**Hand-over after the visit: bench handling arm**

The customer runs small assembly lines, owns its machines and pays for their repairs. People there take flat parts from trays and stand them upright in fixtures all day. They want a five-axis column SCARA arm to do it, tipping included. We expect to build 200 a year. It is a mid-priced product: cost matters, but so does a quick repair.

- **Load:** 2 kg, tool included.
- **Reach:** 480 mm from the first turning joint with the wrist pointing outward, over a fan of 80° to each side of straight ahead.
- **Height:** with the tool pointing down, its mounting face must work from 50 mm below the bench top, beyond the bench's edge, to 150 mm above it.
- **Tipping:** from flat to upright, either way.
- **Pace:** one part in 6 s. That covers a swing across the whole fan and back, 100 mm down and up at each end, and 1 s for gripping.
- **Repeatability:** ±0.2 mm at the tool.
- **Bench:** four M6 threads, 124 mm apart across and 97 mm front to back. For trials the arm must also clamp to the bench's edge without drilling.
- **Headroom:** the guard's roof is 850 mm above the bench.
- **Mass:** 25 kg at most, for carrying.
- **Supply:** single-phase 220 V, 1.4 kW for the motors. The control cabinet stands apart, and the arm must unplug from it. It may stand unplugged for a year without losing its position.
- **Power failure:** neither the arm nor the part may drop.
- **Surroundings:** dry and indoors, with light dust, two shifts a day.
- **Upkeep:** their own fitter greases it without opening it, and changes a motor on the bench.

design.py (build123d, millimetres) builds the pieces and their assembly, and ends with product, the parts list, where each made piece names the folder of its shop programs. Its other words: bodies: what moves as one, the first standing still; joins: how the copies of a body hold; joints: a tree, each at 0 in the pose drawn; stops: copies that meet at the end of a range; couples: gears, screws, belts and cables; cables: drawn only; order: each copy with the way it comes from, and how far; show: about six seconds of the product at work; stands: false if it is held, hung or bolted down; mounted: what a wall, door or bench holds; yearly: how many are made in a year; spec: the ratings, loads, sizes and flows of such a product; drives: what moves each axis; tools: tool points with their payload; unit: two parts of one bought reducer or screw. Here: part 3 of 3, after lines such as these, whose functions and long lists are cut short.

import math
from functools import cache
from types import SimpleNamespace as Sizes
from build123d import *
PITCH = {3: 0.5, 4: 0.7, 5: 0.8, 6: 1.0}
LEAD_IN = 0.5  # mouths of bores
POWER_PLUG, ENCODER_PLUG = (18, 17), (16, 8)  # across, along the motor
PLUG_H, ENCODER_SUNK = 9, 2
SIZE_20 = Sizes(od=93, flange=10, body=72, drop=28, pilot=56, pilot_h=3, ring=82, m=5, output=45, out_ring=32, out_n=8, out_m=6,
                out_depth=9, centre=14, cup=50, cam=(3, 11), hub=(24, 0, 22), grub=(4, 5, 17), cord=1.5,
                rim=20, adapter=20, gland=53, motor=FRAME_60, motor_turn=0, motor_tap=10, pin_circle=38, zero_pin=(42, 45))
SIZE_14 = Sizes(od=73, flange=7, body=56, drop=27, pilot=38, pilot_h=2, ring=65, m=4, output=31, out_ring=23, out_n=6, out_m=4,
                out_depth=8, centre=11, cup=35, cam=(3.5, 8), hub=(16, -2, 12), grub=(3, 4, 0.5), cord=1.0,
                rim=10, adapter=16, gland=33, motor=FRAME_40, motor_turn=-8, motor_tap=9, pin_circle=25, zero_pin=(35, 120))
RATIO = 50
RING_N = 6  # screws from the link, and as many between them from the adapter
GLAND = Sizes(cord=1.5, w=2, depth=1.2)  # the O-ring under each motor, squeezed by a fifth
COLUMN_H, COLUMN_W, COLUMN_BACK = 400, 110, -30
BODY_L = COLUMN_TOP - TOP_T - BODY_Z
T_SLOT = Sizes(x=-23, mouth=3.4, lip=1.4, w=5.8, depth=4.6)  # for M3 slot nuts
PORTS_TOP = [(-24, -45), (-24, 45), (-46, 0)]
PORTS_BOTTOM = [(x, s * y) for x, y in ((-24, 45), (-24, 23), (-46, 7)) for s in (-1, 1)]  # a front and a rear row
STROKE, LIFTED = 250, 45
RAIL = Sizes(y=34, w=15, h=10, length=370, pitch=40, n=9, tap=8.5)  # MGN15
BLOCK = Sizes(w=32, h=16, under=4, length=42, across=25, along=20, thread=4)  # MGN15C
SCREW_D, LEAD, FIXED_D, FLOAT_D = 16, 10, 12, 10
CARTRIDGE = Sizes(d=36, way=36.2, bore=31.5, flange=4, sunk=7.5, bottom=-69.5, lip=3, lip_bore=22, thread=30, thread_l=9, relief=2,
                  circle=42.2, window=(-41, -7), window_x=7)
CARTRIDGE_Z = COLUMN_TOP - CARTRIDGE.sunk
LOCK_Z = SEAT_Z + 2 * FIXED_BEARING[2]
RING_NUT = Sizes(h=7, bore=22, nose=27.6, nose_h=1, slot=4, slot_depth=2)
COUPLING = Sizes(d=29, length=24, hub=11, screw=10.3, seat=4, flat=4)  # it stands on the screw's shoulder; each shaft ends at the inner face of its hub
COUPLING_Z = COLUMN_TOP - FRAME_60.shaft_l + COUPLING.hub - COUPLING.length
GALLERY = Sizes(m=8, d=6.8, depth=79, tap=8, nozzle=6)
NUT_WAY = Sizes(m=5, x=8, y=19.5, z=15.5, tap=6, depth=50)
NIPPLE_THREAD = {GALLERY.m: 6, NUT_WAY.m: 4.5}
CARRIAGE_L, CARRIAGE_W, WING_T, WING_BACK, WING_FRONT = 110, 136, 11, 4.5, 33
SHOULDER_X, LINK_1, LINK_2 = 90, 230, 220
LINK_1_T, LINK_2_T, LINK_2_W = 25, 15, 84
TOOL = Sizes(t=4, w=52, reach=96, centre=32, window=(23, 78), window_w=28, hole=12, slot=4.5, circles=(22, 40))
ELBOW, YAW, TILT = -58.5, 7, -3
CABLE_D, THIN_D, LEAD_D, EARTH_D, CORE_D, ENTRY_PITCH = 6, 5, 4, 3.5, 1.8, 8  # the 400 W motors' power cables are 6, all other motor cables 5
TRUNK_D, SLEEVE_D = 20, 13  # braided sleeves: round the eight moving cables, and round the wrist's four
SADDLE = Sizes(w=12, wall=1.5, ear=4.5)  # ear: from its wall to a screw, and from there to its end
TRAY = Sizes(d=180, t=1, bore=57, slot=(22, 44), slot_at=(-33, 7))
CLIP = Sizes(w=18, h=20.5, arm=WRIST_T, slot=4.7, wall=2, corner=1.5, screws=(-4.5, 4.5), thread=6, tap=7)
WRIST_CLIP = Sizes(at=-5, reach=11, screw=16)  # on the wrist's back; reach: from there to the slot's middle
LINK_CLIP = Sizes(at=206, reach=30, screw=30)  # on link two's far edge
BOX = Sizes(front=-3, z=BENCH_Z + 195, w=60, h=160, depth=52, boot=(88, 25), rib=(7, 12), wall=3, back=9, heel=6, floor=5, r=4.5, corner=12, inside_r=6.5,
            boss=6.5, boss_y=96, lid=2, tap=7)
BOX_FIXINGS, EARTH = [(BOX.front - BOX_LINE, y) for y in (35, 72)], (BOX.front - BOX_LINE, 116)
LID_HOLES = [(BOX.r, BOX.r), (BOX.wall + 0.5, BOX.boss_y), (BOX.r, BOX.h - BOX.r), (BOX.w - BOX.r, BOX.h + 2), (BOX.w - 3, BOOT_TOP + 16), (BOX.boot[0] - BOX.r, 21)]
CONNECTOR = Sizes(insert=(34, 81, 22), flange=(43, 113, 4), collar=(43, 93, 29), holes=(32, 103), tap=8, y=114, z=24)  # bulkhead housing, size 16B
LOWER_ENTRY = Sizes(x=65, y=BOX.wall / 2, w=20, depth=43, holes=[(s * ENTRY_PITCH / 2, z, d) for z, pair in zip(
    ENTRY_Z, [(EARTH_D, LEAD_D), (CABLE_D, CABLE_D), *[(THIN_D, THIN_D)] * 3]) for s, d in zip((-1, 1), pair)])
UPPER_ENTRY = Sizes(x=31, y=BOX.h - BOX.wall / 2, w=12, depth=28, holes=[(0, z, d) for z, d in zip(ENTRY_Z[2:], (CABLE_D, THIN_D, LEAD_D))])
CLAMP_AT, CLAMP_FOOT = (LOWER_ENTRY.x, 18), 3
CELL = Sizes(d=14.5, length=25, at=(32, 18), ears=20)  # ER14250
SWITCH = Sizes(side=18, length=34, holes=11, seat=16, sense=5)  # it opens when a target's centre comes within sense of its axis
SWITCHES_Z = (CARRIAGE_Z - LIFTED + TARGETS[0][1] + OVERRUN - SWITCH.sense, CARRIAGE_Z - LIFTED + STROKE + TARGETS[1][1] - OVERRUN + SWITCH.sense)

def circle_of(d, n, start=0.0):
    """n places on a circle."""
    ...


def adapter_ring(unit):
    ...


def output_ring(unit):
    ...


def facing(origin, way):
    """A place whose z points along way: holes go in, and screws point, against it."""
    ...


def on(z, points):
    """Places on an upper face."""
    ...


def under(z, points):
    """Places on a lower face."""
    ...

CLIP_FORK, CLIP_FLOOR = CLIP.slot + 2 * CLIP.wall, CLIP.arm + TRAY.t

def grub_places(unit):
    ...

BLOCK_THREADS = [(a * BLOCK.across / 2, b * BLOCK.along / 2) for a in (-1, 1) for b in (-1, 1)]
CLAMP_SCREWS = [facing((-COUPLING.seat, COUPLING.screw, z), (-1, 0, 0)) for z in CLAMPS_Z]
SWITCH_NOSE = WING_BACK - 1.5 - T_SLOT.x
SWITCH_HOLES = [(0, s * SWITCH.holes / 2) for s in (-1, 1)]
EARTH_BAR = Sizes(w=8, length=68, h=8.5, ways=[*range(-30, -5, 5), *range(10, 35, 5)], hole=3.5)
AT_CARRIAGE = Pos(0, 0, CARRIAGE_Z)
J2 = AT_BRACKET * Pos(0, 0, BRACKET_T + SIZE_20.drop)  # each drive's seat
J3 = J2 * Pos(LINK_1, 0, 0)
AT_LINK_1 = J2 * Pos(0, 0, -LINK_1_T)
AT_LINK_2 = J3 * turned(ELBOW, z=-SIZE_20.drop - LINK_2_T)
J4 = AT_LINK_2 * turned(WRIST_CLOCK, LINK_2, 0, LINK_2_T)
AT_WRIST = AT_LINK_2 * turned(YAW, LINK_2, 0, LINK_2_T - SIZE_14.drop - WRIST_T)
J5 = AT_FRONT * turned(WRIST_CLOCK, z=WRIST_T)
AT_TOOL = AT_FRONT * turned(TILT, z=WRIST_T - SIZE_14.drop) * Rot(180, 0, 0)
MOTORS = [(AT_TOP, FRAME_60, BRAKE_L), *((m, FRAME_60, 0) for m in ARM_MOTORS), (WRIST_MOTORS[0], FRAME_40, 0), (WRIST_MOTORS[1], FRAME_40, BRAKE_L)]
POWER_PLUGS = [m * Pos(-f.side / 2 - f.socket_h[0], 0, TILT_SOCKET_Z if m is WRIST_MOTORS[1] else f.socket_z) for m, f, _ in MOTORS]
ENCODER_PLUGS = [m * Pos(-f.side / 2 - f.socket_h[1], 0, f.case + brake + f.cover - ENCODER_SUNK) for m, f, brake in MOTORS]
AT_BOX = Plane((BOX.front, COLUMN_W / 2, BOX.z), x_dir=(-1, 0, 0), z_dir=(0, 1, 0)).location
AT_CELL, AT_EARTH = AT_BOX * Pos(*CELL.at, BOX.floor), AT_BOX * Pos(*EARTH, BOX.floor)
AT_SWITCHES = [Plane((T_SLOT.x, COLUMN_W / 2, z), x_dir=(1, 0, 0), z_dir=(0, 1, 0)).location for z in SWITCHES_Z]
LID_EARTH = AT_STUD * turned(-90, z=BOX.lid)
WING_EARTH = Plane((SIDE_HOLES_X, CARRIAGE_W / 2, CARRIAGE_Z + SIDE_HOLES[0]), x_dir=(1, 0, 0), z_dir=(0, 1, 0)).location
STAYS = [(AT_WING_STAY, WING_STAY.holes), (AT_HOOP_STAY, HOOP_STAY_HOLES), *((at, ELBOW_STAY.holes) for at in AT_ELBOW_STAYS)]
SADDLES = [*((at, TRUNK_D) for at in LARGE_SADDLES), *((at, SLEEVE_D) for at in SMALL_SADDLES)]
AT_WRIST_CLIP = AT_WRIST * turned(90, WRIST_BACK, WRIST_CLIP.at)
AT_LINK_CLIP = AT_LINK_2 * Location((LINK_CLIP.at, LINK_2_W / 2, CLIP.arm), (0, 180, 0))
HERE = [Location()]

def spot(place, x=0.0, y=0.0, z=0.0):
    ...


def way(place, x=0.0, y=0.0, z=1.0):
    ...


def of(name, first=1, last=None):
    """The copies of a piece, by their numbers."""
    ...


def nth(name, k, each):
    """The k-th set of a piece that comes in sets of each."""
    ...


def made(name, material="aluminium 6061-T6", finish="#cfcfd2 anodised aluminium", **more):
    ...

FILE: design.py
def bought(what, finish, material, grams, **more):
    return {"bought": what, "finish": finish, "material": material, "grams": grams, **more}


def thread(m, places, depth, male=False, pitch=None):
    return [{"male": male, "d": m, "pitch": pitch or PITCH[m], "from": spot(p), "to": spot(p, z=-depth)} for p in places]


def servo(name, what, grams, brake=None):
    case, stator, rotor, bearing, encoder, cover = grams
    parts = {"case": bought(what, "#2e2e31 paint", "aluminium", case), "stator": bought(what, "copper", "steel", stator),
             "rotor": bought(what, "steel", "steel", rotor), "bearing": bought(what, "steel", "steel", bearing),
             "encoder": bought(what, "green plastic", "FR4", encoder), "cover": bought(what, "#3c3c42 plastic", "PBT", cover)}
    if brake:
        parts["brake"] = bought(what, "zinc steel", "steel", brake)
    return {f"{name} motor {part}": piece for part, piece in parts.items()}


def reducer(name, unit, what, grams):
    housing, spline, rollers, output, cup, cam = grams
    return {f"{name} reducer housing": bought(what, "#45454d paint", "steel", housing, threads=thread(unit.m, on(unit.flange, adapter_ring(unit)), unit.flange)),
            f"{name} circular spline": bought(what, "steel", "steel", spline),
            f"{name} crossed rollers": bought(what, "chrome", "steel", rollers),
            f"{name} lip seal": bought(what, "black rubber", "rubber NBR", 3),
            f"{name} output flange": bought(what, "blackened steel", "steel", output, threads=thread(unit.out_m, under(-unit.drop, output_ring(unit)), unit.out_depth)),
            f"{name} flexspline": bought(what, "steel", "steel", cup),
            f"{name} wave generator": bought(what, "steel", "steel", cam, threads=thread(unit.grub[0], grub_places(unit), unit.grub[1])),
            f"{name} O-ring": {"bought": f"ORING {unit.pilot}x{unit.cord:g}", "material": "rubber NBR"},
            f"{name} motor O-ring": {"bought": f"ORING {unit.gland}x{GLAND.cord:g}", "material": "rubber NBR"}}


BLACK_SCREWS = {"Bottom plate screw": "ISO4762 M5x16", "Top plate screw": "ISO4762 M5x20", "Rail screw": "ISO4762 M3x12", "Cartridge screw": "ISO10642 M3x8",
                "Inner block screw": "ISO4762 M3x30", "Outer block screw": "ISO4762 M3x16", "Ball nut screw": "ISO7380 M5x20", "Target screw": "ISO10642 M5x8", "Wing screw": "ISO4762 M5x12",
                "Bracket screw": "ISO10642 M6x20", "Wrist adapter screw": "ISO4762 M4x16", "Arm housing screw": "ISO4762 M5x40",
                "Yaw housing screw": "ISO4762 M4x25", "Shoulder output screw": "ISO4762 M6x25",
                "Elbow output screw": "ISO4762 M6x16", "Yaw output screw": "ISO4762 M4x12", "Clamp screw": "ISO4762 M3x12",
                "Arm set screw": "ISO4026 M4x5", "Wrist set screw": "ISO4026 M3x4"}
BRIGHT_PARTS = {"Foot screw": "ISO10642 M6x16", "Cover screw": "ISO10642 M4x16", "Large motor screw": "ISO4762 M5x16", "Small motor screw": "ISO4762 M4x12",
                "Arm adapter screw": "ISO4762 M5x16", "Tool screw": "ISO4762 M4x10", "Wrist screw": "ISO4762 M4x16", "Tilt housing screw": "ISO4762 M4x20",
                "Stay screw": "ISO7380 M4x10", "Saddle screw": "ISO7380 M4x6", "Wrist clip screw": "ISO4762 M3x16", "Link clip screw": "ISO4762 M3x30",
                "Switch screw": "ISO4762 M3x20", "Lid stud": "STUD M4x12", "Earth nut": "ISO4032 M4",
                "Box screw": "ISO4762 M4x16", "Earth screw": "ISO4762 M4x25", "Lug screw": "ISO4762 M4x10", "Lid screw": "ISO4762 M3x8", "Connector screw": "ISO4762 M4x10",
                "Screen clamp screw": "ISO10642 M4x8", "Holder screw": "ISO4762 M3x6", "Output pin": "ISO2338 3x8", "Tool pin": "ISO2338 3x8",
                "Column dowel": "ISO2338 4x12", "Wing dowel": "ISO2338 4x12", "Bracket dowel": "ISO2338 5x14", "Wrist dowel": "ISO2338 3x10", "Cover pin": "ISO2338 3x10",
                "Lock nut": "ISO4035 M12x1", "Foot clip": "DIN6799 8", "Foot bearing outer": "BEARING 6900", "Foot bearing inner": "BEARING 6900"}
GUIDE, BALL_SCREW = "linear guide MGN15, rail 370 with two C blocks, greased from the top", "ball screw 1610 C7 with flanged nut and machined ends"
THRUST = "angular contact ball bearing 7001, 12x28x8"
RING_THREAD = (LOCK_Z - CARTRIDGE_Z + CARTRIDGE.relief - LEAD_IN, LOCK_Z - CARTRIDGE_Z + CARTRIDGE.thread_l - LEAD_IN)

PIECES = {
    **made("Base plate", "stainless steel 304", "#a39a96 stainless steel"), **made("Bottom plate"), **made("Top plate"),
    **made("Column body", "aluminium 6063-T6"), **made("Column cover", "aluminium 6063-T6"),
    **made("Bearing cartridge", "free-cutting steel 11SMnPb30", "nickel", threads=thread(CARTRIDGE.thread, [Pos(0, 0, RING_THREAD[1])], RING_THREAD[1] - RING_THREAD[0], pitch=1)),
    **made("Ring nut", "free-cutting steel 11SMnPb30", "blackened steel", threads=thread(CARTRIDGE.thread, [Pos(0, 0, RING_NUT.h)], RING_NUT.h - RING_NUT.nose_h, True, 1)),
    **made("Carriage"), **made("Carriage plate"), **made("Shoulder bracket"), **made("Link one"), **made("Link two"), **made("Wrist top"), **made("Wrist front"),
    **made("Arm adapter"), **made("Wrist adapter"), **made("Tool bracket", "stainless steel 304", "stainless steel"),
    **made("Arm bush", "free-cutting steel 11SMnPb30", "blackened steel"), **made("Wrist bush", "free-cutting steel 11SMnPb30", "blackened steel"),
    **made("Connector box"), **made("Box lid", "aluminium 5052-H32"), **made("Lid gasket", "foam", "black rubber"),
    **made("Wing stay", "stainless steel 304", "stainless steel"), **made("Hoop stay", "stainless steel 304", "stainless steel"),
    **made("Elbow stay", "stainless steel 304", "stainless steel"), **made("Cable tray", "PET", "clear"),
    **made("Wrist clip", "acetal (POM)", "black plastic"), **made("Link clip", "acetal (POM)", "black plastic"),
    **servo("Lift", "AC servo motor 60 mm, 220 V 400 W 1.27 N m, 24 V brake, absolute encoder", (330, 470, 290, 35, 12, 45), 260),
    **servo("Arm", "AC servo motor 60 mm, 220 V 400 W 1.27 N m, oil seal, absolute encoder", (260, 470, 255, 35, 12, 45)),
    **servo("Yaw", "AC servo motor 40 mm, 220 V 100 W 0.32 N m, oil seal, absolute encoder", (85, 130, 70, 9, 6, 20)),
    **servo("Tilt", "AC servo motor 40 mm, 220 V 100 W 0.32 N m, oil seal, 24 V brake, absolute encoder", (125, 130, 82, 9, 6, 20), 120),
    **reducer("Arm", SIZE_20, "strain wave reducer CSF-20-50-2UH", (510, 105, 25, 160, 35, 125)),
    **reducer("Wrist", SIZE_14, "strain wave reducer CSF-14-50-2UH", (300, 55, 17, 80, 20, 42)),
    "Rail": bought(GUIDE, "steel", "steel", 390),
    "Guide block": bought(GUIDE, "steel", "steel", 59, threads=thread(3, [facing((BLOCK.h, y, z), (1, 0, 0)) for y, z in BLOCK_THREADS], BLOCK.thread)),
    "Ball screw": bought(BALL_SCREW, "steel", "steel", 490, threads=thread(FIXED_D, [Pos(0, 0, COUPLING_Z)], COUPLING_Z - LOCK_Z + 1, True, 1)),
    "Ball nut": bought(BALL_SCREW, "steel", "steel", 190),
    "Thrust bearing outer": bought(THRUST, "steel", "steel", 15), "Thrust bearing inner": bought(THRUST, "steel", "steel", 6),
    "Coupling": bought("clamping disc coupling 29x24, D bore 10 and keyed bore 14, 4 N m", "aluminium", "aluminium", 30,
                       threads=thread(3, [p * Pos(0, 0, -COUPLING.seat - 0.5) for p in CLAMP_SCREWS], 9)),
    "Buffer": bought("polyurethane buffer 10x6 with M4 stud", "grey rubber", "TPU", 2, threads=thread(4, HERE, 6, True)),
    "Guide nipple": bought("cup grease nipple M8, DIN 3405", "zinc steel", "steel", 3, threads=thread(GALLERY.m, HERE, NIPPLE_THREAD[GALLERY.m], True, 1.25)),
    "Nut nipple": bought("cup grease nipple M5", "brass", "brass", 1, threads=thread(NUT_WAY.m, HERE, NIPPLE_THREAD[NUT_WAY.m], True)),
    **{name: bought("diamond locating pin, hardened, shank 2.5 m6 x 4, head 2.95 x 5", "steel", "steel", 0.35) for name in ("Housing pin", "Diamond pin")},
    "Power plug": bought("servo power plug, 6 poles, 250 V 10 A, keyed and latched", "black plastic", "PA6", 6),
    "Encoder plug": bought("servo encoder plug, 7 poles, keyed and latched", "black plastic", "PA6", 3),
    "Limit switch": bought("inductive proximity switch SN04, 24 V 10 mA, normally closed", "#2b62b0 plastic", "ABS", 20),
    "Slot nut": bought("slot nut with two M3", "zinc steel", "steel", 2, threads=thread(3, on(0, SWITCH_HOLES), 2.6)),
    "Large saddle": bought("two-hole pipe saddle with rubber liner, for 20 mm", "zinc steel", "steel", 10),
    "Small saddle": bought("two-hole pipe saddle with rubber liner, for 13 mm", "zinc steel", "steel", 7),
    "Lower grommet": bought("slit cable entry grommet for 8 cables of 5 to 6 mm and 2 leads, IP54", "black rubber", "rubber EPDM", 6),
    "Upper grommet": bought("slit cable entry grommet for 2 cables of 5 to 6 mm and a lead, IP54", "black rubber", "rubber EPDM", 3),
    "Screen clamp": bought("strain relief and screen clamp for 8 cables of 5 to 6 mm and 2 leads", "aluminium", "aluminium", 12),
    "Earth bar": bought("earth terminal bar, 10 ways", "brass", "brass", 24),
    "Cell holder": bought("battery clip for a 1/2 AA cell, with two leads and a blocking diode", "black plastic", "PA6", 4),
    "Encoder cell": bought("primary cell ER14250, 3.6 V 1.2 Ah", "#5b3f9e plastic", "steel", 10),
    "Base connector": bought("heavy-duty bulkhead connector, size 16B, 72 poles and earth, 250 V 10 A, keyed", "grey paint", "aluminium", 240),
    "Toothed washer": bought("toothed lock washer DIN 6797 A4.3", "zinc steel", "steel", 0.2),
    "Earth lug": bought("ring terminal M4, 2.5 mm2", "brass", "brass", 1),
    "Edge clamp": bought("forged steel C-clamp, opening 57, throat 33, M12 screw with hexagon head and 30 mm pad, 4 kN", "#45454d paint", "steel", 475),
    **{name: {"bought": size, "finish": "blackened steel"} for name, size in BLACK_SCREWS.items()},
    **{name: {"bought": size, "finish": "zinc steel" if "ISO" in size and "2338" not in size else "steel"} for name, size in BRIGHT_PARTS.items()},
}


def stator_side(name, k=1):
    """What stands still in a motor."""
    parts = ("case", "stator", "encoder", "cover") + (("brake",) if name in ("Lift", "Tilt") else ())
    return [f"{name} motor {part}-{k}" for part in parts] + nth(f"{name} motor bearing", k, 2)


def housing_side(size, k):
    return [f"{size} {part}-{k}" for part in ("reducer housing", "circular spline", "crossed rollers", "lip seal")]


def output_side(size, k):
    return [f"{size} output flange-{k}", f"{size} flexspline-{k}"]


def plugs(axis):
    return [f"Power plug-{axis}", f"Encoder plug-{axis}"]


# joint, its number, reducer and its copy, motor and its copy, motor screws, housing screws, seat
DRIVES = [Sizes(joint=j, axis=n, size=size, k=k, motor=motor, mk=mk, motor_screws=ms, housing_screws=hs, at=at) for j, n, size, k, motor, mk, ms, hs, at in (
    ("shoulder", 2, "Arm", 1, "Arm", 1, nth("Large motor screw", 2, 4), nth("Arm housing screw", 1, RING_N), J2),
    ("elbow", 3, "Arm", 2, "Arm", 2, nth("Large motor screw", 3, 4), nth("Arm housing screw", 2, RING_N), J3),
    ("yaw", 4, "Wrist", 1, "Yaw", 1, nth("Small motor screw", 1, 2), of("Yaw housing screw", 1, RING_N), J4),
    ("tilt", 5, "Wrist", 2, "Tilt", 1, nth("Small motor screw", 2, 2), of("Tilt housing screw", 1, RING_N), J5))]
SHOULDER_DRIVE, ELBOW_DRIVE, YAW_DRIVE, TILT_DRIVE = DRIVES


def drive_case(d):
    """All of a drive that is fast to its housing."""
    return [*housing_side(d.size, d.k), f"{d.size} O-ring-{d.k}", f"{d.size} motor O-ring-{d.k}", f"{d.size} adapter-{d.k}", *nth(f"{d.size} adapter screw", d.k, RING_N),
            *stator_side(d.motor, d.mk), *d.motor_screws, *d.housing_screws, f"Housing pin-{d.axis - 1}", *plugs(d.axis)]


def put(names, side, travel=60):
    return {"put": [names] if isinstance(names, str) else names, "from": side, "travel": travel}


def first(*names):
    return {"put": list(names)}


def drive_steps(d):
    """Adapter and wave generator go onto the motor; that goes into the reducer, which stands in its plate."""
    up, down, size, k, motor = way(d.at), way(d.at, z=-1), d.size, d.k, MOTORS[d.axis - 1][0]
    sealed = {"group": f"{d.joint} adapter", "steps": [first(f"{size} adapter-{k}"), put(f"{size} motor O-ring-{k}", up, 10)]}
    adapter = [sealed, put(f"@{d.joint} adapter", down), put(d.motor_screws, up, 130)]
    grubs = zip(nth(f"{size} set screw", k, 2), grub_places(SIZE_20))
    cam = [put(f"{size} wave generator-{k}", down), *(put(name, way(motor * place), 50) for name, place in grubs)]
    # the large cam passes through its adapter; the small one does not
    return [{"group": f"{d.joint} motor", "steps": [first(*stator_side(d.motor, d.mk), f"{d.motor} motor rotor-{d.mk}"), *(cam + adapter if size == "Arm" else adapter + cam)]},
            put(f"Housing pin-{d.axis - 1}", up, 20), put(housing_side(size, k) + output_side(size, k), up), put(f"{size} O-ring-{k}", up, 20), put(f"@{d.joint} motor", up),
            put(nth(f"{size} adapter screw", k, RING_N), up, 130), put(d.housing_screws, down), put(plugs(d.axis), way(motor, -1, 0, 0), 20)]


STAY_NAMES, SADDLE_NAMES = ["Wing stay-1", "Hoop stay-1", *of("Elbow stay", 1, 2)], of("Large saddle", 1, 2) + of("Small saddle", 1, 2)


def stay_parts(k):
    """The k-th stay with its saddle and their screws."""
    return [STAY_NAMES[k - 1], *nth("Stay screw", k, 2), SADDLE_NAMES[k - 1], *nth("Saddle screw", k, 2)]


def stay_steps(k):
    out, up = way(STAYS[k - 1][0]), way(SADDLES[k - 1][0])
    return [put(STAY_NAMES[k - 1], out, 30), put(nth("Stay screw", k, 2), out, 50), put(SADDLE_NAMES[k - 1], up, 20), put(nth("Saddle screw", k, 2), up, 30)]


def clip_steps(name, at):
    return [put(f"{name}-1", way(at, 0, 1, 0), 30), put(of(f"{name} screw", 1, 2), way(at, 0, 1, 0), 50)]


X, Y, Z, NX, NY, NZ = [1, 0, 0], [0, 1, 0], [0, 0, 1], [-1, 0, 0], [0, -1, 0], [0, 0, -1]
OUT = way(AT_TOOL)
TOOL_PINS = ["Tool pin-1", "Diamond pin-1"]

# Every screw, the lock nut, the ring nut and the cover's pins go in with medium threadlocker; the earth screws go in dry.
# The ball screw is set to the rails: the nut's screws stay slack until the thrust bearings are in, and are tightened through the column's
# open foot with the carriage at the top. The bottom plate's screws are tightened with the carriage at the bottom.
# The coupling drops onto the screw's shoulder and flat; the carriage is moved until its screws face the key holes, and its lower hub is clamped
# before the motor goes on. The cables go in before the saddles, the grommets and the lid.
# Each diamond pin is pressed in with its lands across the line to its pilot or round pin.
ORDER = [
    first("Column body-1"), put(of("Rail", 1, 2), X), put(of("Rail screw", 1, 2 * RAIL.n), X),
    put(["Guide block-1", "Guide block-3"], Z, BODY_L), put(["Guide block-2", "Guide block-4"], Z, BODY_L),
    put("Slot nut-1", NZ, 30), put("Slot nut-2", Z, 30), put(of("Column dowel", 1, 2), Z, 20),
    {"group": "carriage", "steps": [
        first("Carriage-1"), put(["Ball screw-1", "Ball nut-1"], NZ, BODY_L), put(of("Ball nut screw", 1, 4), NZ, 90), put(of("Wing dowel", 1, 2), X, 20),
        put(of("Target screw", 1, 2), NX, 20), put(of("Guide nipple", 1, 2), Z, 20), put("Nut nipple-1", Y, 20),
        put(["Foot bearing outer-1", "Foot bearing inner-1"], NZ, 20), put("Foot clip-1", NX, 20)]},
    put("@carriage", X), put(of("Inner block screw", 1, 8) + of("Outer block screw", 1, 8), X),
    {"group": "head", "steps": [first("Top plate-1"), put(of("Buffer", 3, 4), NZ, 20), put("Bearing cartridge-1", Z, 90), put(of("Cartridge screw", 1, 4), Z, 30)]},
    put("@head", Z, 90), put(of("Top plate screw", 1, len(PORTS_TOP)), Z, 30),
    put(["Thrust bearing outer-1", "Thrust bearing inner-1"], Z, 90), put(["Thrust bearing outer-2", "Thrust bearing inner-2"], Z, 90),
    put("Lock nut-1", Z, 70), put("Ring nut-1", Z, 70),
    {"group": "foot", "steps": [first("Bottom plate-1"), put(of("Buffer", 1, 2), Z, 20)]},
    put("@foot", NZ, 30), put(of("Bottom plate screw", 1, len(PORTS_BOTTOM)), NZ, 30),
    put("Coupling-1", Z), put("Clamp screw-1", NX, 70),
    put(stator_side("Lift") + ["Lift motor rotor-1"], Z), put(nth("Large motor screw", 1, 4), Z, 130), put("Clamp screw-2", NX, 70),
    put("Column cover-1", X), put(of("Cover screw", 1, 2), Z, 30),
    {"group": "base", "steps": [first("Base plate-1"), put(of("Cover pin", 1, 2), Z, 20)]},
    put("@base", NZ, 30), put(of("Foot screw", 1, 4), NZ, 30),
    put(of("Limit switch", 1, 2), Y, 30), put(of("Switch screw", 1, 4), Y, 30),
    put("Connector box-1", Y), put(of("Box screw", 1, 2), Y, 70), put("Toothed washer-1", Y), put("Earth bar-1", Y), put("Earth screw-1", Y, 70),
    put("Base connector-1", NX, 40), put(of("Connector screw", 1, 4), NX, 45), put("Screen clamp-1", Y), put(of("Screen clamp screw", 1, 2), Y),
    put(["Lower grommet-1", "Upper grommet-1"], Y), put("Cell holder-1", Y), put(of("Holder screw", 1, 2), Y), put("Encoder cell-1", Y),
    {"group": "lid", "steps": [first("Box lid-1"), put("Lid stud-1", Y, 20), put("Toothed washer-3", NY, 20), put("Earth lug-2", NY, 20), put("Earth nut-1", NY, 20)]},
    put("Lid gasket-1", Y, 20), put("@lid", Y, 30), put(of("Lid screw", 1, len(LID_HOLES)), Y, 30), put(plugs(1), NX, 20),
    *stay_steps(1), put("Toothed washer-2", Y, 20), put("Earth lug-1", Y, 20), put("Lug screw-1", Y, 30),
    {"group": "shoulder", "steps": [
        first("Shoulder bracket-1"), put(of("Bracket dowel", 1, 2), NX, 30), put("Carriage plate-1", NX, 30), put(of("Bracket screw", 1, 4), NX, 30),
        put(["Arm bush-1", "Output pin-1"], Z, 20)]},
    put("@shoulder", X, 30), put(of("Wing screw", 1, 4), X, 120),
    {"group": "upper arm", "steps": [
        first("Link one-1"), *drive_steps(SHOULDER_DRIVE), *drive_steps(ELBOW_DRIVE), *stay_steps(2), *stay_steps(3)]},
    put("@upper arm", Z, 30), put(of("Shoulder output screw", 1, SIZE_20.out_n), NZ, 40),
    {"group": "forearm", "steps": [
        first("Link two-1"), put(["Arm bush-2", "Output pin-2"], Z, 20), *drive_steps(YAW_DRIVE), *stay_steps(4), *clip_steps("Link clip", AT_LINK_CLIP)]},
    put("@forearm", NZ, 30), put(of("Elbow output screw", 1, SIZE_20.out_n), NZ, 40),
    {"group": "wrist top", "steps": [first("Wrist top-1"), put(["Wrist bush-1", "Output pin-3"], Z, 20), put(of("Wrist dowel", 1, 2), OUT, 20),
                                     *clip_steps("Wrist clip", AT_WRIST_CLIP), put("Cable tray-1", Z, 20)]},
    put("@wrist top", NZ, 30), put(of("Yaw output screw", 1, SIZE_14.out_n), NZ, 30),
    {"group": "wrist", "steps": [first("Wrist front-1"), *drive_steps(TILT_DRIVE)]},
    put("@wrist", OUT, 140), put(of("Wrist screw", 1, 4), OUT, 40),
    {"group": "tool", "steps": [first("Tool bracket-1"), put(TOOL_PINS, way(AT_TOOL, z=-1), 20)]},
    put("@tool", OUT, 30), put(of("Tool screw", 1, SIZE_14.out_n), OUT, 30),
    put(of("Edge clamp", 1, 2), NY),
]

BODIES = {
    "frame": ["Base plate-1"],
    "lift screw": ["Ball screw-1", "Lift motor rotor-1", "Coupling-1", *of("Clamp screw", 1, 2), "Lock nut-1", "Foot clip-1", "Foot bearing inner-1", *of("Thrust bearing inner", 1, 2)],
    "carriage": ["Carriage-1", "Carriage plate-1", "Shoulder bracket-1", "Ball nut-1", "Arm bush-1", *of("Guide block", 1, 4), *of("Inner block screw", 1, 8),
                 *of("Outer block screw", 1, 8), *of("Ball nut screw", 1, 4), *of("Target screw", 1, 2), *of("Wing screw", 1, 4), *of("Wing dowel", 1, 2), *of("Bracket screw", 1, 4),
                 *of("Bracket dowel", 1, 2), *stay_parts(1), *of("Shoulder output screw", 1, SIZE_20.out_n), *output_side("Arm", 1), "Output pin-1",
                 *of("Guide nipple", 1, 2), "Nut nipple-1", "Toothed washer-2", "Earth lug-1", "Lug screw-1"],
    "upper arm": ["Link one-1", *drive_case(SHOULDER_DRIVE), *drive_case(ELBOW_DRIVE), *stay_parts(2), *stay_parts(3)],
    "forearm": ["Link two-1", "Arm bush-2", *output_side("Arm", 2), *of("Elbow output screw", 1, SIZE_20.out_n), *drive_case(YAW_DRIVE),
                "Output pin-2", *stay_parts(4), "Link clip-1", *of("Link clip screw", 1, 2)],
    "wrist": ["Wrist top-1", "Wrist front-1", "Wrist bush-1", *output_side("Wrist", 1), *of("Yaw output screw", 1, SIZE_14.out_n), *of("Wrist screw", 1, 4),
              *of("Wrist dowel", 1, 2), *drive_case(TILT_DRIVE), "Output pin-3", "Wrist clip-1", *of("Wrist clip screw", 1, 2), "Cable tray-1"],
    "tool": ["Tool bracket-1", *output_side("Wrist", 2), *of("Tool screw", 1, SIZE_14.out_n), *TOOL_PINS],
    **{f"{d.joint} rotor": [f"{d.motor} motor rotor-{d.mk}", f"{d.size} wave generator-{d.k}", *nth(f"{d.size} set screw", d.k, 2)] for d in DRIVES},
}


def hinge(name, fixed, moving, place, span=None):
    return {"name": name, "type": "hinge", "on": fixed, "moves": moving, "at": spot(place), "axis": way(place), **({"range": span} if span else {})}


# The harness. The cabinet is left out; everything ends at the base connector (72 poles, 250 V 10 A each, and earth).
# 56 poles are in use: 15 for the phases, 4 for the brakes, 20 for the encoders, 5 for their screens, 6 for the switches,
# and 6 earthed ones that part the 220 V from the rest.
# Rails:
#   motor power  from the cabinet: five servo drives on 220 V, 1.4 kW, behind a two-pole 16 A breaker and a 30 mA residual current device
#                2.8 A rated and 10 A peak to each 400 W motor, 1.3 A and 4.7 A to each 100 W motor
#   24 V, 1 A    from the cabinet: the two brakes (0.3 A each) and the two limit switches (10 mA each), behind a 2 A fuse
#   5 V, 0.2 A   from each drive to its encoder
#   3.6 V        from the cell in the connector box to the third pair of each encoder cable (10 uA each): the turns stay counted while the arm is unplugged
#   earth        the earth bar's screw joins box and column. Nine of its ten ways take one conductor each: the connector's earth, the carriage's wire,
#                the lid's wire, the screen of the lift's power cable, and the five motors' earth cores, which go on through the motors' screws to the links
#                the other power cables' screens end on the screen clamp; each encoder's screen runs through to its drive
# Loads:
#   lift, shoulder, elbow, yaw and tilt motor   drives 1 to 5, power cables 1 to 5 (screened; 4 x 0.5 mm2 to a 400 W motor, 4 x 0.25 mm2 to a 100 W one)
#                                               to power plugs 1 to 5; each drive limits its motor's current and trips on overload
#   lift and tilt brake                         brake outputs of drives 1 and 5, a further pair in power cables 1 and 5
#   encoders                                    encoder inputs of drives 1 to 5, encoder cables 1 to 5 (3 pairs, screened) to encoder plugs 1 to 5
#   lower and upper limit switch                limit inputs of drive 1, a three-core lead each; from 250 mm/s the drive stops the lift in 5 of the 8 mm
#                                               that are left to the buffer (4 ms, then 8 m/s2, up or down)
#   stop button                                 on the cabinet, stop category 1: its safety relay has all five drives brake under power on their ramps (the
#                                               stretched arm in 0.09 s and 8 degrees, the wrist in 0.05 s), and 0.3 s later opens their contactor and drops
#                                               both brakes; on a trip or a power cut, each drive's dynamic brake relay shorts its motor's windings
# The moving cables are robot cables, for bends of 7.5 diameters and a twist of 360 degrees a metre. Each loop is gripped at both ends and stands free:
#   loop       cables   guard          from, to                       length   least radius   twist
#   lift       8        sleeve of 20   screen clamp, wing stay        325      47             none
#   shoulder   8        sleeve of 20   wing stay, hoop stay           680      71             +-120 degrees (it is laid straight with the shoulder at +55)
#   elbow      4        sleeve of 13   one elbow stay, the other      310      46             +-90 degrees
#   yaw        2        tray           link clip, wrist clip          990      38             none
WORLD = Location()
BEND = 3 * CABLE_D + 1  # the radius of a bend at rest
# The moving cables by axis and row (0 power, 1 encoder), in the order of their holes in the lower grommet; each with its radius and angle in the trunk.
# The two thick ones lie in its middle and at its side; only thin ones lie toward 0 degrees, the inside of the lift's bend.
TRUNK = {(3, 0): (0, 0), (2, 0): (6.5, 265), (3, 1): (7, 0), (2, 1): (7, 215), (5, 1): (7, 43), (4, 1): (7, 172), (5, 0): (7, 86), (4, 0): (7, 129)}
QUAD = {(5, 1): (3.6, 0), (5, 0): (3.6, 90), (4, 0): (3.6, 180), (4, 1): (3.6, 270)}  # the wrist's four in their own sleeve
EARTH_SLOT, CENTRE = (7, 315), (0, 0)
# The loops' centre lines: body, point and heading; the last two are about link one. The wrist's four also have the way that their 90 degree place looks.
LIFT_LOOP = [("frame", (-72, 80, 230), (-1.3, -1.4, -9.8)), ("frame", (-74, 75, 174), (1.6, 0.3, -9.9)), ("frame", (-58, 83, 137), (6.1, 3.5, -7.2)),
             ("frame", (-28, 102, 121), (8.3, 5.6, -0.2)), ("carriage", (1, 123, 135), (5.8, 4.8, 6.6)), ("carriage", (17, 140, 177), (1.4, 2.2, 9.7))]
HOOP = [("carriage", (-84, 182, 144), (-0.6, 1.9, 9.8)), ("carriage", (-63, 184, 262), (4.7, -2.1, 8.5)), ("upper arm", (3, 146, 313), (8.3, -5.5, 1.4)),
        ("upper arm", (73, 95, 284), (5.7, -4.5, -6.9)), ("upper arm", (106, 65, 187), (0.8, -1.2, -9.9))]
ELBOW_LOOP = [("upper arm", (130, 2, -69), (8.7, 0.1, -4.9), (-4, 7, -7)), ("upper arm", (189, -4, -81), (9.7, -2.2, 1.2), (2, 5, -8)),
              ("upper arm", (236, -22, -60), (6.8, -4.5, 5.8), (7, 3, -7)), ("forearm", (268, -56, -19), (3.9, -6.4, 6.7), (9, 0, -5))]
# The spiral: body, angle about the yaw axis, radius, and how fast that grows. It has 2.7 turns with the wrist straight, 3.2 and 2.2 at the two ends.
SPIRAL = [("forearm", 30, 69, 0.05), ("forearm", -30, 73.5, 0.05), ("forearm", -90, 68.5, -0.2), ("forearm", -150, 55.5, -0.2), ("forearm", -210, 48.5, -0.05),
          ("forearm", -270, 51, 0.15), ("forearm", -330, 61, 0.15), ("forearm", -390, 68, 0.05), ("forearm", -450, 63, -0.2), ("forearm", -510, 50, -0.2),
          ("forearm", -570, 43, -0.05), ("wrist", -630, 45.5, 0.15), ("wrist", -690, 55.5, 0.15), ("wrist", -750, 62.5, 0.05), ("wrist", -810, 57.5, -0.2)]
# The fixed runs, about the link that carries them.
PLUG_RUNS = {
    (2, 0): [((81, 50, 32), (-9, -3, 1)), ((59, 47, 47), (-8, 2, 8)), ((8, 40, 83), (-7, -1, 5)), ((-14, 36, 96), (-9, -2, 5))],
    (2, 1): [((85, 55, 37), (-10, -2, -1)), ((65, 53, 50), (-3, -2, 8)), ((27, 43, 109), (-7, -2, 7)), ((-21, 33, 132), (-6, -4, 3))],
    (3, 0): [((127, 52, 31), (12, -2, 0)), ((155, 46, 56), (4, -2, 9)), ((173, 38, 82), (5, -2, 8))],
    (3, 1): [((122, 60, 38), (9, -1, -4)), ((142, 55, 43), (7, -3, 8)), ((176, 35, 110), (4, -3, 7))],
    (4, 0): [((160, 4, 53), (9, 3, 5)), ((179, 8, 63), (8, -2, 4))],
    (4, 1): [((157, 4, 66), (7, 2, 7)), ((180, 9, 89), (7, 0, 6))],
    (5, 0): [((155, 11, 41), (6, 7, -2)), ((167, 38, 23), (4, 7, -6)), ((180, 66, 2), (4, 6, -8))],
    (5, 1): [((159, 17, 44), (6, 8, -5)), ((166, 47, 31), (3, 8, -5)), ((175, 72, 12), (5, 3, -8))]}
UNDER_LINK = [((100, 61, 14), (-1.7, 0.8, -9.4), (2, 9, -8)), ((86, 45, -7), (-6.7, -7.7, -0.7), (-5, -9, -6)),
              ((64, 30, -7), (-6, -7.7, 0.2), (-1, -5, -8)), ((64, 7, -9), (6.3, -7.8, -2.6), (4, 0, -13))]
TILT_TURNS = [[((-35, 20, 9), (3, 10, -4)), ((-26, 53, -3), (-2, 7, -7)), ((-43, 32, -25), (2, -8, 4))],
              [((-38, 22, 11), (0, 8, -7)), ((-45, 44, -7), (-4, 3, -5)), ((-63, 31, -23), (-3, -7, 1))]]


def via(body, place, point, heading):
    size = math.hypot(*heading)
    return [body, spot(place, *point), way(place, *(v / size for v in heading))]


def in_bundle(body, place, point, heading, out, slot):
    """A cable's place in a round bundle: slot is its radius and angle, and 90 degrees looks along out."""
    along = Vector(*heading).normalized()
    across = along.cross(Vector(*out)).normalized()
    (u, v), = circle_of(2 * slot[0], 1, slot[1])
    return via(body, place, tuple(Vector(*point) + u * across + v * across.cross(along)), heading)


def through_saddle(body, k, out, slot):
    at, d = SADDLES[k]
    return [in_bundle(body, at, (s * SADDLE.w / 2, 0, d / 2 + SADDLE.wall), X, out, slot) for s in (-1, 1)]


def in_box(x, y, z, heading):
    return via("frame", AT_BOX, (x, y, z), heading)


INSERT_BACK, CLAMP_TOP = BOX.w - CONNECTOR.insert[2], CLAMP_AT[1] + 3.5


def round_to_clamp(hole, z):
    """The way down the box to a hole of the screen clamp, from half a turn behind the insert, and out of the lower grommet."""
    dx, level, _ = LOWER_ENTRY.holes[hole]
    x = LOWER_ENTRY.x + dx
    return [in_box(INSERT_BACK, CLAMP_TOP + x - INSERT_BACK, (z + 3 * level) / 4, X), in_box(x, CLAMP_TOP, level, NY), in_box(x, -2, level, NY)]


def out_of_box(hole, z, bend=BEND):
    """From the rear of the connector's insert."""
    dx, level, _ = LOWER_ENTRY.holes[hole]
    r = bend + ENTRY_PITCH / 2 - dx
    y = CLAMP_TOP + LOWER_ENTRY.x + dx - INSERT_BACK + r
    return [in_box(INSERT_BACK, y + r, z, NX), in_box(INSERT_BACK - r, y, (2 * z + level) / 3, (0, -1, 0.1)), *round_to_clamp(hole, z)]

def out_of_top(hole):
    level, x, y, z = UPPER_ENTRY.holes[hole][1], INSERT_BACK - BEND, CONNECTOR.y - 7, CONNECTOR.z + 7 * hole
    return [in_box(INSERT_BACK, y, z, NX), in_box(x, y + BEND, (z + level) / 2, (0, 1, 0.15)), in_box((x + UPPER_ENTRY.x) / 2, y + BEND + 14.5, (z + 7 * level) / 8, (1, 1, 0.1)),
            *(in_box(UPPER_ENTRY.x, UPPER_ENTRY.y + s * 3.5, level, Y) for s in (-1, 1))]


def into_plug(body, axis, row, side=1):
    place, plug = ((POWER_PLUGS, POWER_PLUG), (ENCODER_PLUGS, ENCODER_PLUG))[row]
    return via(body, place[axis - 1], (-PLUG_H / 2, side * plug[0] / 2, 0), (0, -side, 0))


def lift_loop(slot):
    return [*(in_bundle(body, WORLD, *at, Y, slot) for body, *at in LIFT_LOOP), *through_saddle("carriage", 0, NY, slot)]


def trunk(slot):
    """It hangs in a loop from the box to the carriage, and stands in a hoop from there to link one, above all that the elbow folds in."""
    return [*lift_loop(slot), *(in_bundle(body, AT_LINK_1, *at, Y, slot) for body, *at in HOOP), *through_saddle("upper arm", 1, Z, slot)]


def elbow_loop(slot):
    """It hangs under the elbow."""
    return [*through_saddle("upper arm", 2, (0, 1, 1), slot), *(in_bundle(body, AT_LINK_1, *at, slot) for body, *at in ELBOW_LOOP),
            *through_saddle("forearm", 3, (0, -1, -1), slot)]


def spiral(row):
    """The encoder cable lies upon the power cable, taped to it. They wind up and open like a clock spring, with slack at both ends of the yaw."""
    rise = THIN_D * (row + 0.5)
    route = [via("forearm", AT_LINK_CLIP, (s * CLIP.w / 2, LINK_CLIP.reach, CLIP_FLOOR + 2 * THIN_D - rise), NX) for s in (1, -1)]
    for body, angle, radius, lean in SPIRAL:
        (x, y), = circle_of(2 * radius, 1, angle)
        route.append(via(body, AT_LINK_2, (LINK_2 + x, y, LINK_2_T - SIZE_14.drop + TRAY.t + rise), (y + x * lean, y * lean - x, 0)))
    return route + [via("wrist", AT_WRIST_CLIP, (s * CLIP.w / 2, WRIST_CLIP.reach, CLIP_FLOOR + rise), X) for s in (-1, 1)]


def motor_cable(axis, row):
    if axis == 1:
        up, end = out_of_top(row), into_plug("frame", 1, row)
        x, y, _ = up[-1][1]
        return [*up, via("frame", WORLD, (x - 1, y - 4, end[1][2] - 45), (0, -0.2, 1)), end]
    hole = 2 + list(TRUNK).index((axis, row))
    route = [*out_of_box(hole, 9 + 7 * (hole // 2)), *trunk(TRUNK[axis, row])]
    if axis < 4:
        return [*route, *(via("upper arm", AT_LINK_1, *at) for at in PLUG_RUNS[axis, row]), into_plug("upper arm", axis, row)]
    route += [*(in_bundle("upper arm", AT_LINK_1, *at, QUAD[axis, row]) for at in UNDER_LINK), *elbow_loop(QUAD[axis, row]),
              *(via("forearm", AT_LINK_2, *at) for at in PLUG_RUNS[axis, row])]
    if axis == 4:
        return [*route, into_plug("forearm", axis, row)]
    return [*route, *spiral(row), *(via("wrist", AT_WRIST, *at) for at in TILT_TURNS[row]), into_plug("wrist", axis, row, -1)]


def switch_lead(k):
    out = out_of_top(2) if k else out_of_box(1, 11, 3 * LEAD_D + 0.5)
    x, y, _ = out[-1][1]
    z, back, side = SWITCHES_Z[k], T_SLOT.x + SWITCH_NOSE - SWITCH.length, (COLUMN_W + SWITCH.side) / 2
    over = [((x - 12, y - 2, z + 10), (-1, -0.3, 0.7)), ((x - 30, y - 20, z + 10), (-0.1, -1, -0.4)), ((x - 14, side, z), X)]
    turns = over if k else [((x, COLUMN_W / 2, z + back - x), NZ)]  # the lower lead hangs inside the lift's loop
    return [*out, *(via("frame", WORLD, *turn) for turn in turns), via("frame", AT_SWITCHES[k], (SWITCH_NOSE - SWITCH.length, 0, SWITCH.side / 2), X)]


def from_bar(k, side):
    return via("frame", AT_EARTH, (side * EARTH_BAR.w / 2, EARTH_BAR.ways[k], 0.5 + EARTH_BAR.h / 2), (side, 0, 0))


def into_lug(body, place):
    return via(body, place, (0, -12, 2.5), Y)


def carriage_earth():
    """It runs in the trunk, and leaves it through the braid above the wing stay."""
    turns = [((14, 128, 258), (-2, -10, -2)), ((14, 100, 238), (0, -8, -6)), ((16, 80, 223), (1, -8, -5))]
    return [from_bar(0, -1), in_box(6, EARTH[1] - 41, 9, NY), *round_to_clamp(0, 9), *lift_loop(EARTH_SLOT),
            *(via("carriage", WORLD, *turn) for turn in turns), into_lug("carriage", WING_EARTH)]


def lid_earth():
    """Long enough to lay the lid aside."""
    return [from_bar(1, -1), in_box(5.5, EARTH[1] - 37, 12, (0, -1, 0.3)), in_box(5.5, 46, 26, (0, -1, 0.7)), in_box(5.5, 28, 42, (0.05, -1, 0.8)), into_lug("frame", LID_EARTH)]


def earth_core(k, axis):
    """From its own way of the bar into the sheath of a motor's power cable, and in that to the plug."""
    sheath = motor_cable(axis, 0)[1:]
    x, y, _ = spot(AT_BOX.inverse() * Location(sheath[0][1]))
    side = 1 if x > EARTH[0] - EARTH_BAR.w / 2 else -1
    bar_y = EARTH[1] + EARTH_BAR.ways[k]
    onward = 1 if y > bar_y else -1
    lane, z = EARTH[0] + side * 10.5, 9.5 + max(k - 6, 0) * CORE_D
    below = [in_box(lane, y + 20, z, (0, -1, 0.1))] if side > onward else []
    return [from_bar(k, side), in_box(lane, bar_y + 7 * onward, z, (0, onward, 0.05 * (k - 5) if below else 0.3)), *below, *sheath]


def cell_lead(side):
    """From an end of the holder along the floor to the encoder cables' third pairs, behind the insert."""
    x, z = CELL.at[0] + side * (CELL.length / 2 + 1.5), BOX.floor + 1
    return [in_box(x, CELL.at[1] + CELL.d / 2 + 0.75, z + 1, Y), in_box(32 + 6 * side, 38, z, (-0.8 * side, 1, 0)), in_box(31 + side, 68, z, Y), in_box(INSERT_BACK, 77 - side, z + 2, X)]


EARTH_COLOUR = "#8fbf2f plastic"
CABLES = [
    *({"d": CABLE_D if axis < 4 and row == 0 else THIN_D, "finish": "black rubber", "through": motor_cable(axis, row)} for axis in range(1, 6) for row in (0, 1)),
    {"d": TRUNK_D, "finish": "#26262a plastic", "through": trunk(CENTRE)},
    {"d": SLEEVE_D, "finish": "#26262a plastic", "through": elbow_loop(CENTRE)},
    *({"d": LEAD_D, "finish": "grey rubber", "through": switch_lead(k)} for k in (0, 1)),
    *({"d": EARTH_D, "finish": EARTH_COLOUR, "through": route} for route in (
        carriage_earth(), lid_earth(), [from_bar(9, 1), in_box(INSERT_BACK, EARTH[1] + EARTH_BAR.ways[9], BOX.floor + 4, X)])),
    *({"d": CORE_D, "finish": EARTH_COLOUR, "through": earth_core(k, axis)} for k, axis in ((4, 1), (5, 2), (6, 3), (7, 4), (8, 5))),
    {"d": CORE_D, "finish": "copper", "through": earth_core(3, 1)},  # the screen of the lift's power cable, drawn as a core
    *({"d": 1.5, "finish": finish, "through": cell_lead(side)} for side, finish in ((1, "red plastic"), (-1, "black plastic"))),
]

product = {
    "name": "Five-axis column SCARA arm",
    "yearly": 200,
    "pieces": PIECES,
    "bodies": BODIES,
    "joins": [  # The tool pins are m6 in P7. The others are m6 in H7, a light drive fit, and a dowel lies shut in between two floors; they are drawn without interference
              *([f"Column dowel-{k}", "Column body-1", "press"] for k in (1, 2)), *([f"Wing dowel-{k}", "Carriage-1", "press"] for k in (1, 2)),
              *([f"Bracket dowel-{k}", "Shoulder bracket-1", "press"] for k in (1, 2)), *([f"Wrist dowel-{k}", "Wrist top-1", "press"] for k in (1, 2)),
              *([f"Cover pin-{k}", "Base plate-1", "press"] for k in (1, 2)),
              *([f"Housing pin-{k}", plate, "press"] for k, plate in enumerate(("Link one-1", "Link one-1", "Link two-1", "Wrist front-1"), 1)),
              *([f"Output pin-{k}", plate, "press"] for k, plate in enumerate(("Shoulder bracket-1", "Link two-1", "Wrist top-1"), 1)),
              *([pin, "Tool bracket-1", "press"] for pin in TOOL_PINS), ["Encoder cell-1", "Cell holder-1", "clamp"],
              ["Coupling-1", "Ball screw-1", "clamp"], ["Coupling-1", "Lift motor rotor-1", "clamp"], ["Lid stud-1", "Box lid-1", "press"],
              ["Cable tray-1", "Wrist top-1", "glue"],  # with acrylic transfer tape; it is also captive round the yaw's reducer
              # A plug is pushed on, and held by a latch at each side
              *([f"{plug} plug-{axis}", f"{motor} motor {part}-{k}", "press"] for plug, part in (("Power", "case"), ("Encoder", "cover"))
                for axis, motor, k in ((1, "Lift", 1), *((d.axis, d.motor, d.mk) for d in DRIVES)))],
    # The controller ramps each axis down before its limit. As the shoulder turns from straight, the elbow's limit on that side falls by 3 degrees for each 5,
    # down to 90: that keeps link two and the wrist 15 off the column, the box, the loops and the edge clamps.
    # The tool is kept out of the same zone, and over the bench above a floor limit; the lowest part of the stroke is for work beyond the bench's edge.
    # Near +-135 degrees of elbow, a level tool bracket is kept off the elbow's loop.
    # To master a hinge, a 4 pin is put through its zero holes (the tilt: an 8 pin in the front plate); the lift is mastered at its upper switch.
    "joints": [
        {"name": "lift", "type": "slide", "on": "frame", "moves": "carriage", "at": spot(AT_CARRIAGE, z=CARRIAGE_L / 2), "axis": Z, "range": [-LIFTED, STROKE - LIFTED]},
        hinge("shoulder", "carriage", "upper arm", J2, [-90, 90]),
        hinge("elbow", "upper arm", "forearm", J3, [-135 - ELBOW, 135 - ELBOW]),
        hinge("yaw", "forearm", "wrist", J4, [-170 - YAW, 170 - YAW]),
        hinge("tilt", "wrist", "tool", J5, [-190 - TILT, 10 - TILT]),
        hinge("lift screw", "frame", "lift screw", Pos(0, 0, LOCK_Z)),
        *(hinge(f"{d.joint} rotor", link, f"{d.joint} rotor", d.at) for d, link in zip(DRIVES, ("upper arm", "upper arm", "forearm", "wrist")))],
    "stops": [{"joint": "lift", "at": -LIFTED, "between": ["Carriage-1", "Buffer-1"]}, {"joint": "lift", "at": STROKE - LIFTED, "between": ["Carriage-1", "Buffer-3"]}],
    "couples": [{"follows": "lift screw", "drive": "lift", "ratio": -360 / LEAD, "between": ["Ball screw-1", "Ball nut-1"], "unit": True},
                # the shoulder's housing turns and its output stands, so its rotor runs the other way
                *({"follows": f"{d.joint} rotor", "drive": d.joint, "ratio": RATIO if d is SHOULDER_DRIVE else -RATIO,
                   "between": [f"{d.size} wave generator-{d.k}", f"{d.size} flexspline-{d.k}"], "unit": True} for d in DRIVES)],
    # The lift's force is the motor's torque through the screw at 88%; the other ratings are the reducers', and each drive's torque limit is set to them.
    # The lift drives and brakes both ways. It ramps at 4 m/s2 and stops at 8, which with 2 kg and the rotor's inertia takes 400 N up or 140 N down,
    # and puts 58 N m on the shoulder's bearing (84 if the stretched arm rings; 91 allowed).
    # Each drive's torque may depart from what its move needs by no more than 80 N at the tool, or the arm stops. A tool that is caught so puts
    # 79 N m on that bearing and 10 N m on the tilt reducer (18 allowed), and stresses the tool bracket to 0.45 of yield.
    # Only a power cut drops the lift's brake at speed: 110 N m at most, half of the 225 N m that the bearing bears at rest.
    "drives": [{"joint": "lift", "by": ["Lift motor stator-1", "Lift motor rotor-1"], "rated": 700, "peak": 2100, "speed": 250, "brake": True},
               *({"joint": d.joint, "by": [f"{d.motor} motor stator-{d.mk}", f"{d.motor} motor rotor-{d.mk}"], "rated": rated, "peak": peak, "speed": speed, "brake": d is TILT_DRIVE}
                 for d, (rated, peak, speed) in zip(DRIVES, [(25, 56, 180)] * 2 + [(5.4, 18, 300)] * 2))],
    "tools": [{"on": "Tool bracket-1", "at": spot(AT_TOOL, TOOL.reach, 0, TOOL.centre), "payload_kg": 2}],
    "cables": CABLES,
    "order": ORDER,
    "show": [{"move": {"lift": 110, "shoulder": -15, "elbow": 5, "yaw": -20, "tilt": -87}, "seconds": 1.1}, {"move": {"lift": 30}, "seconds": 0.6},
             {"move": {"lift": 190}, "seconds": 0.8}, {"move": {"shoulder": 35, "elbow": 95, "yaw": 70, "tilt": 3}, "seconds": 1.5}, {"move": {"lift": 70}, "seconds": 0.7},
             {"move": {"lift": 0, "shoulder": 0, "elbow": 0, "yaw": 0, "tilt": 0}, "seconds": 1.3}],
    "stands": False,
    # The bench is not drawn. The edge clamps hold the base for trials, screwed up with 10 N m; in service four M6 do, which belong to the bench
    "mounted": ["Base plate-1", *of("Edge clamp", 1, 2)],
    "spec": {"grams": 18000, "volts": 220, "watts": 1400},
}
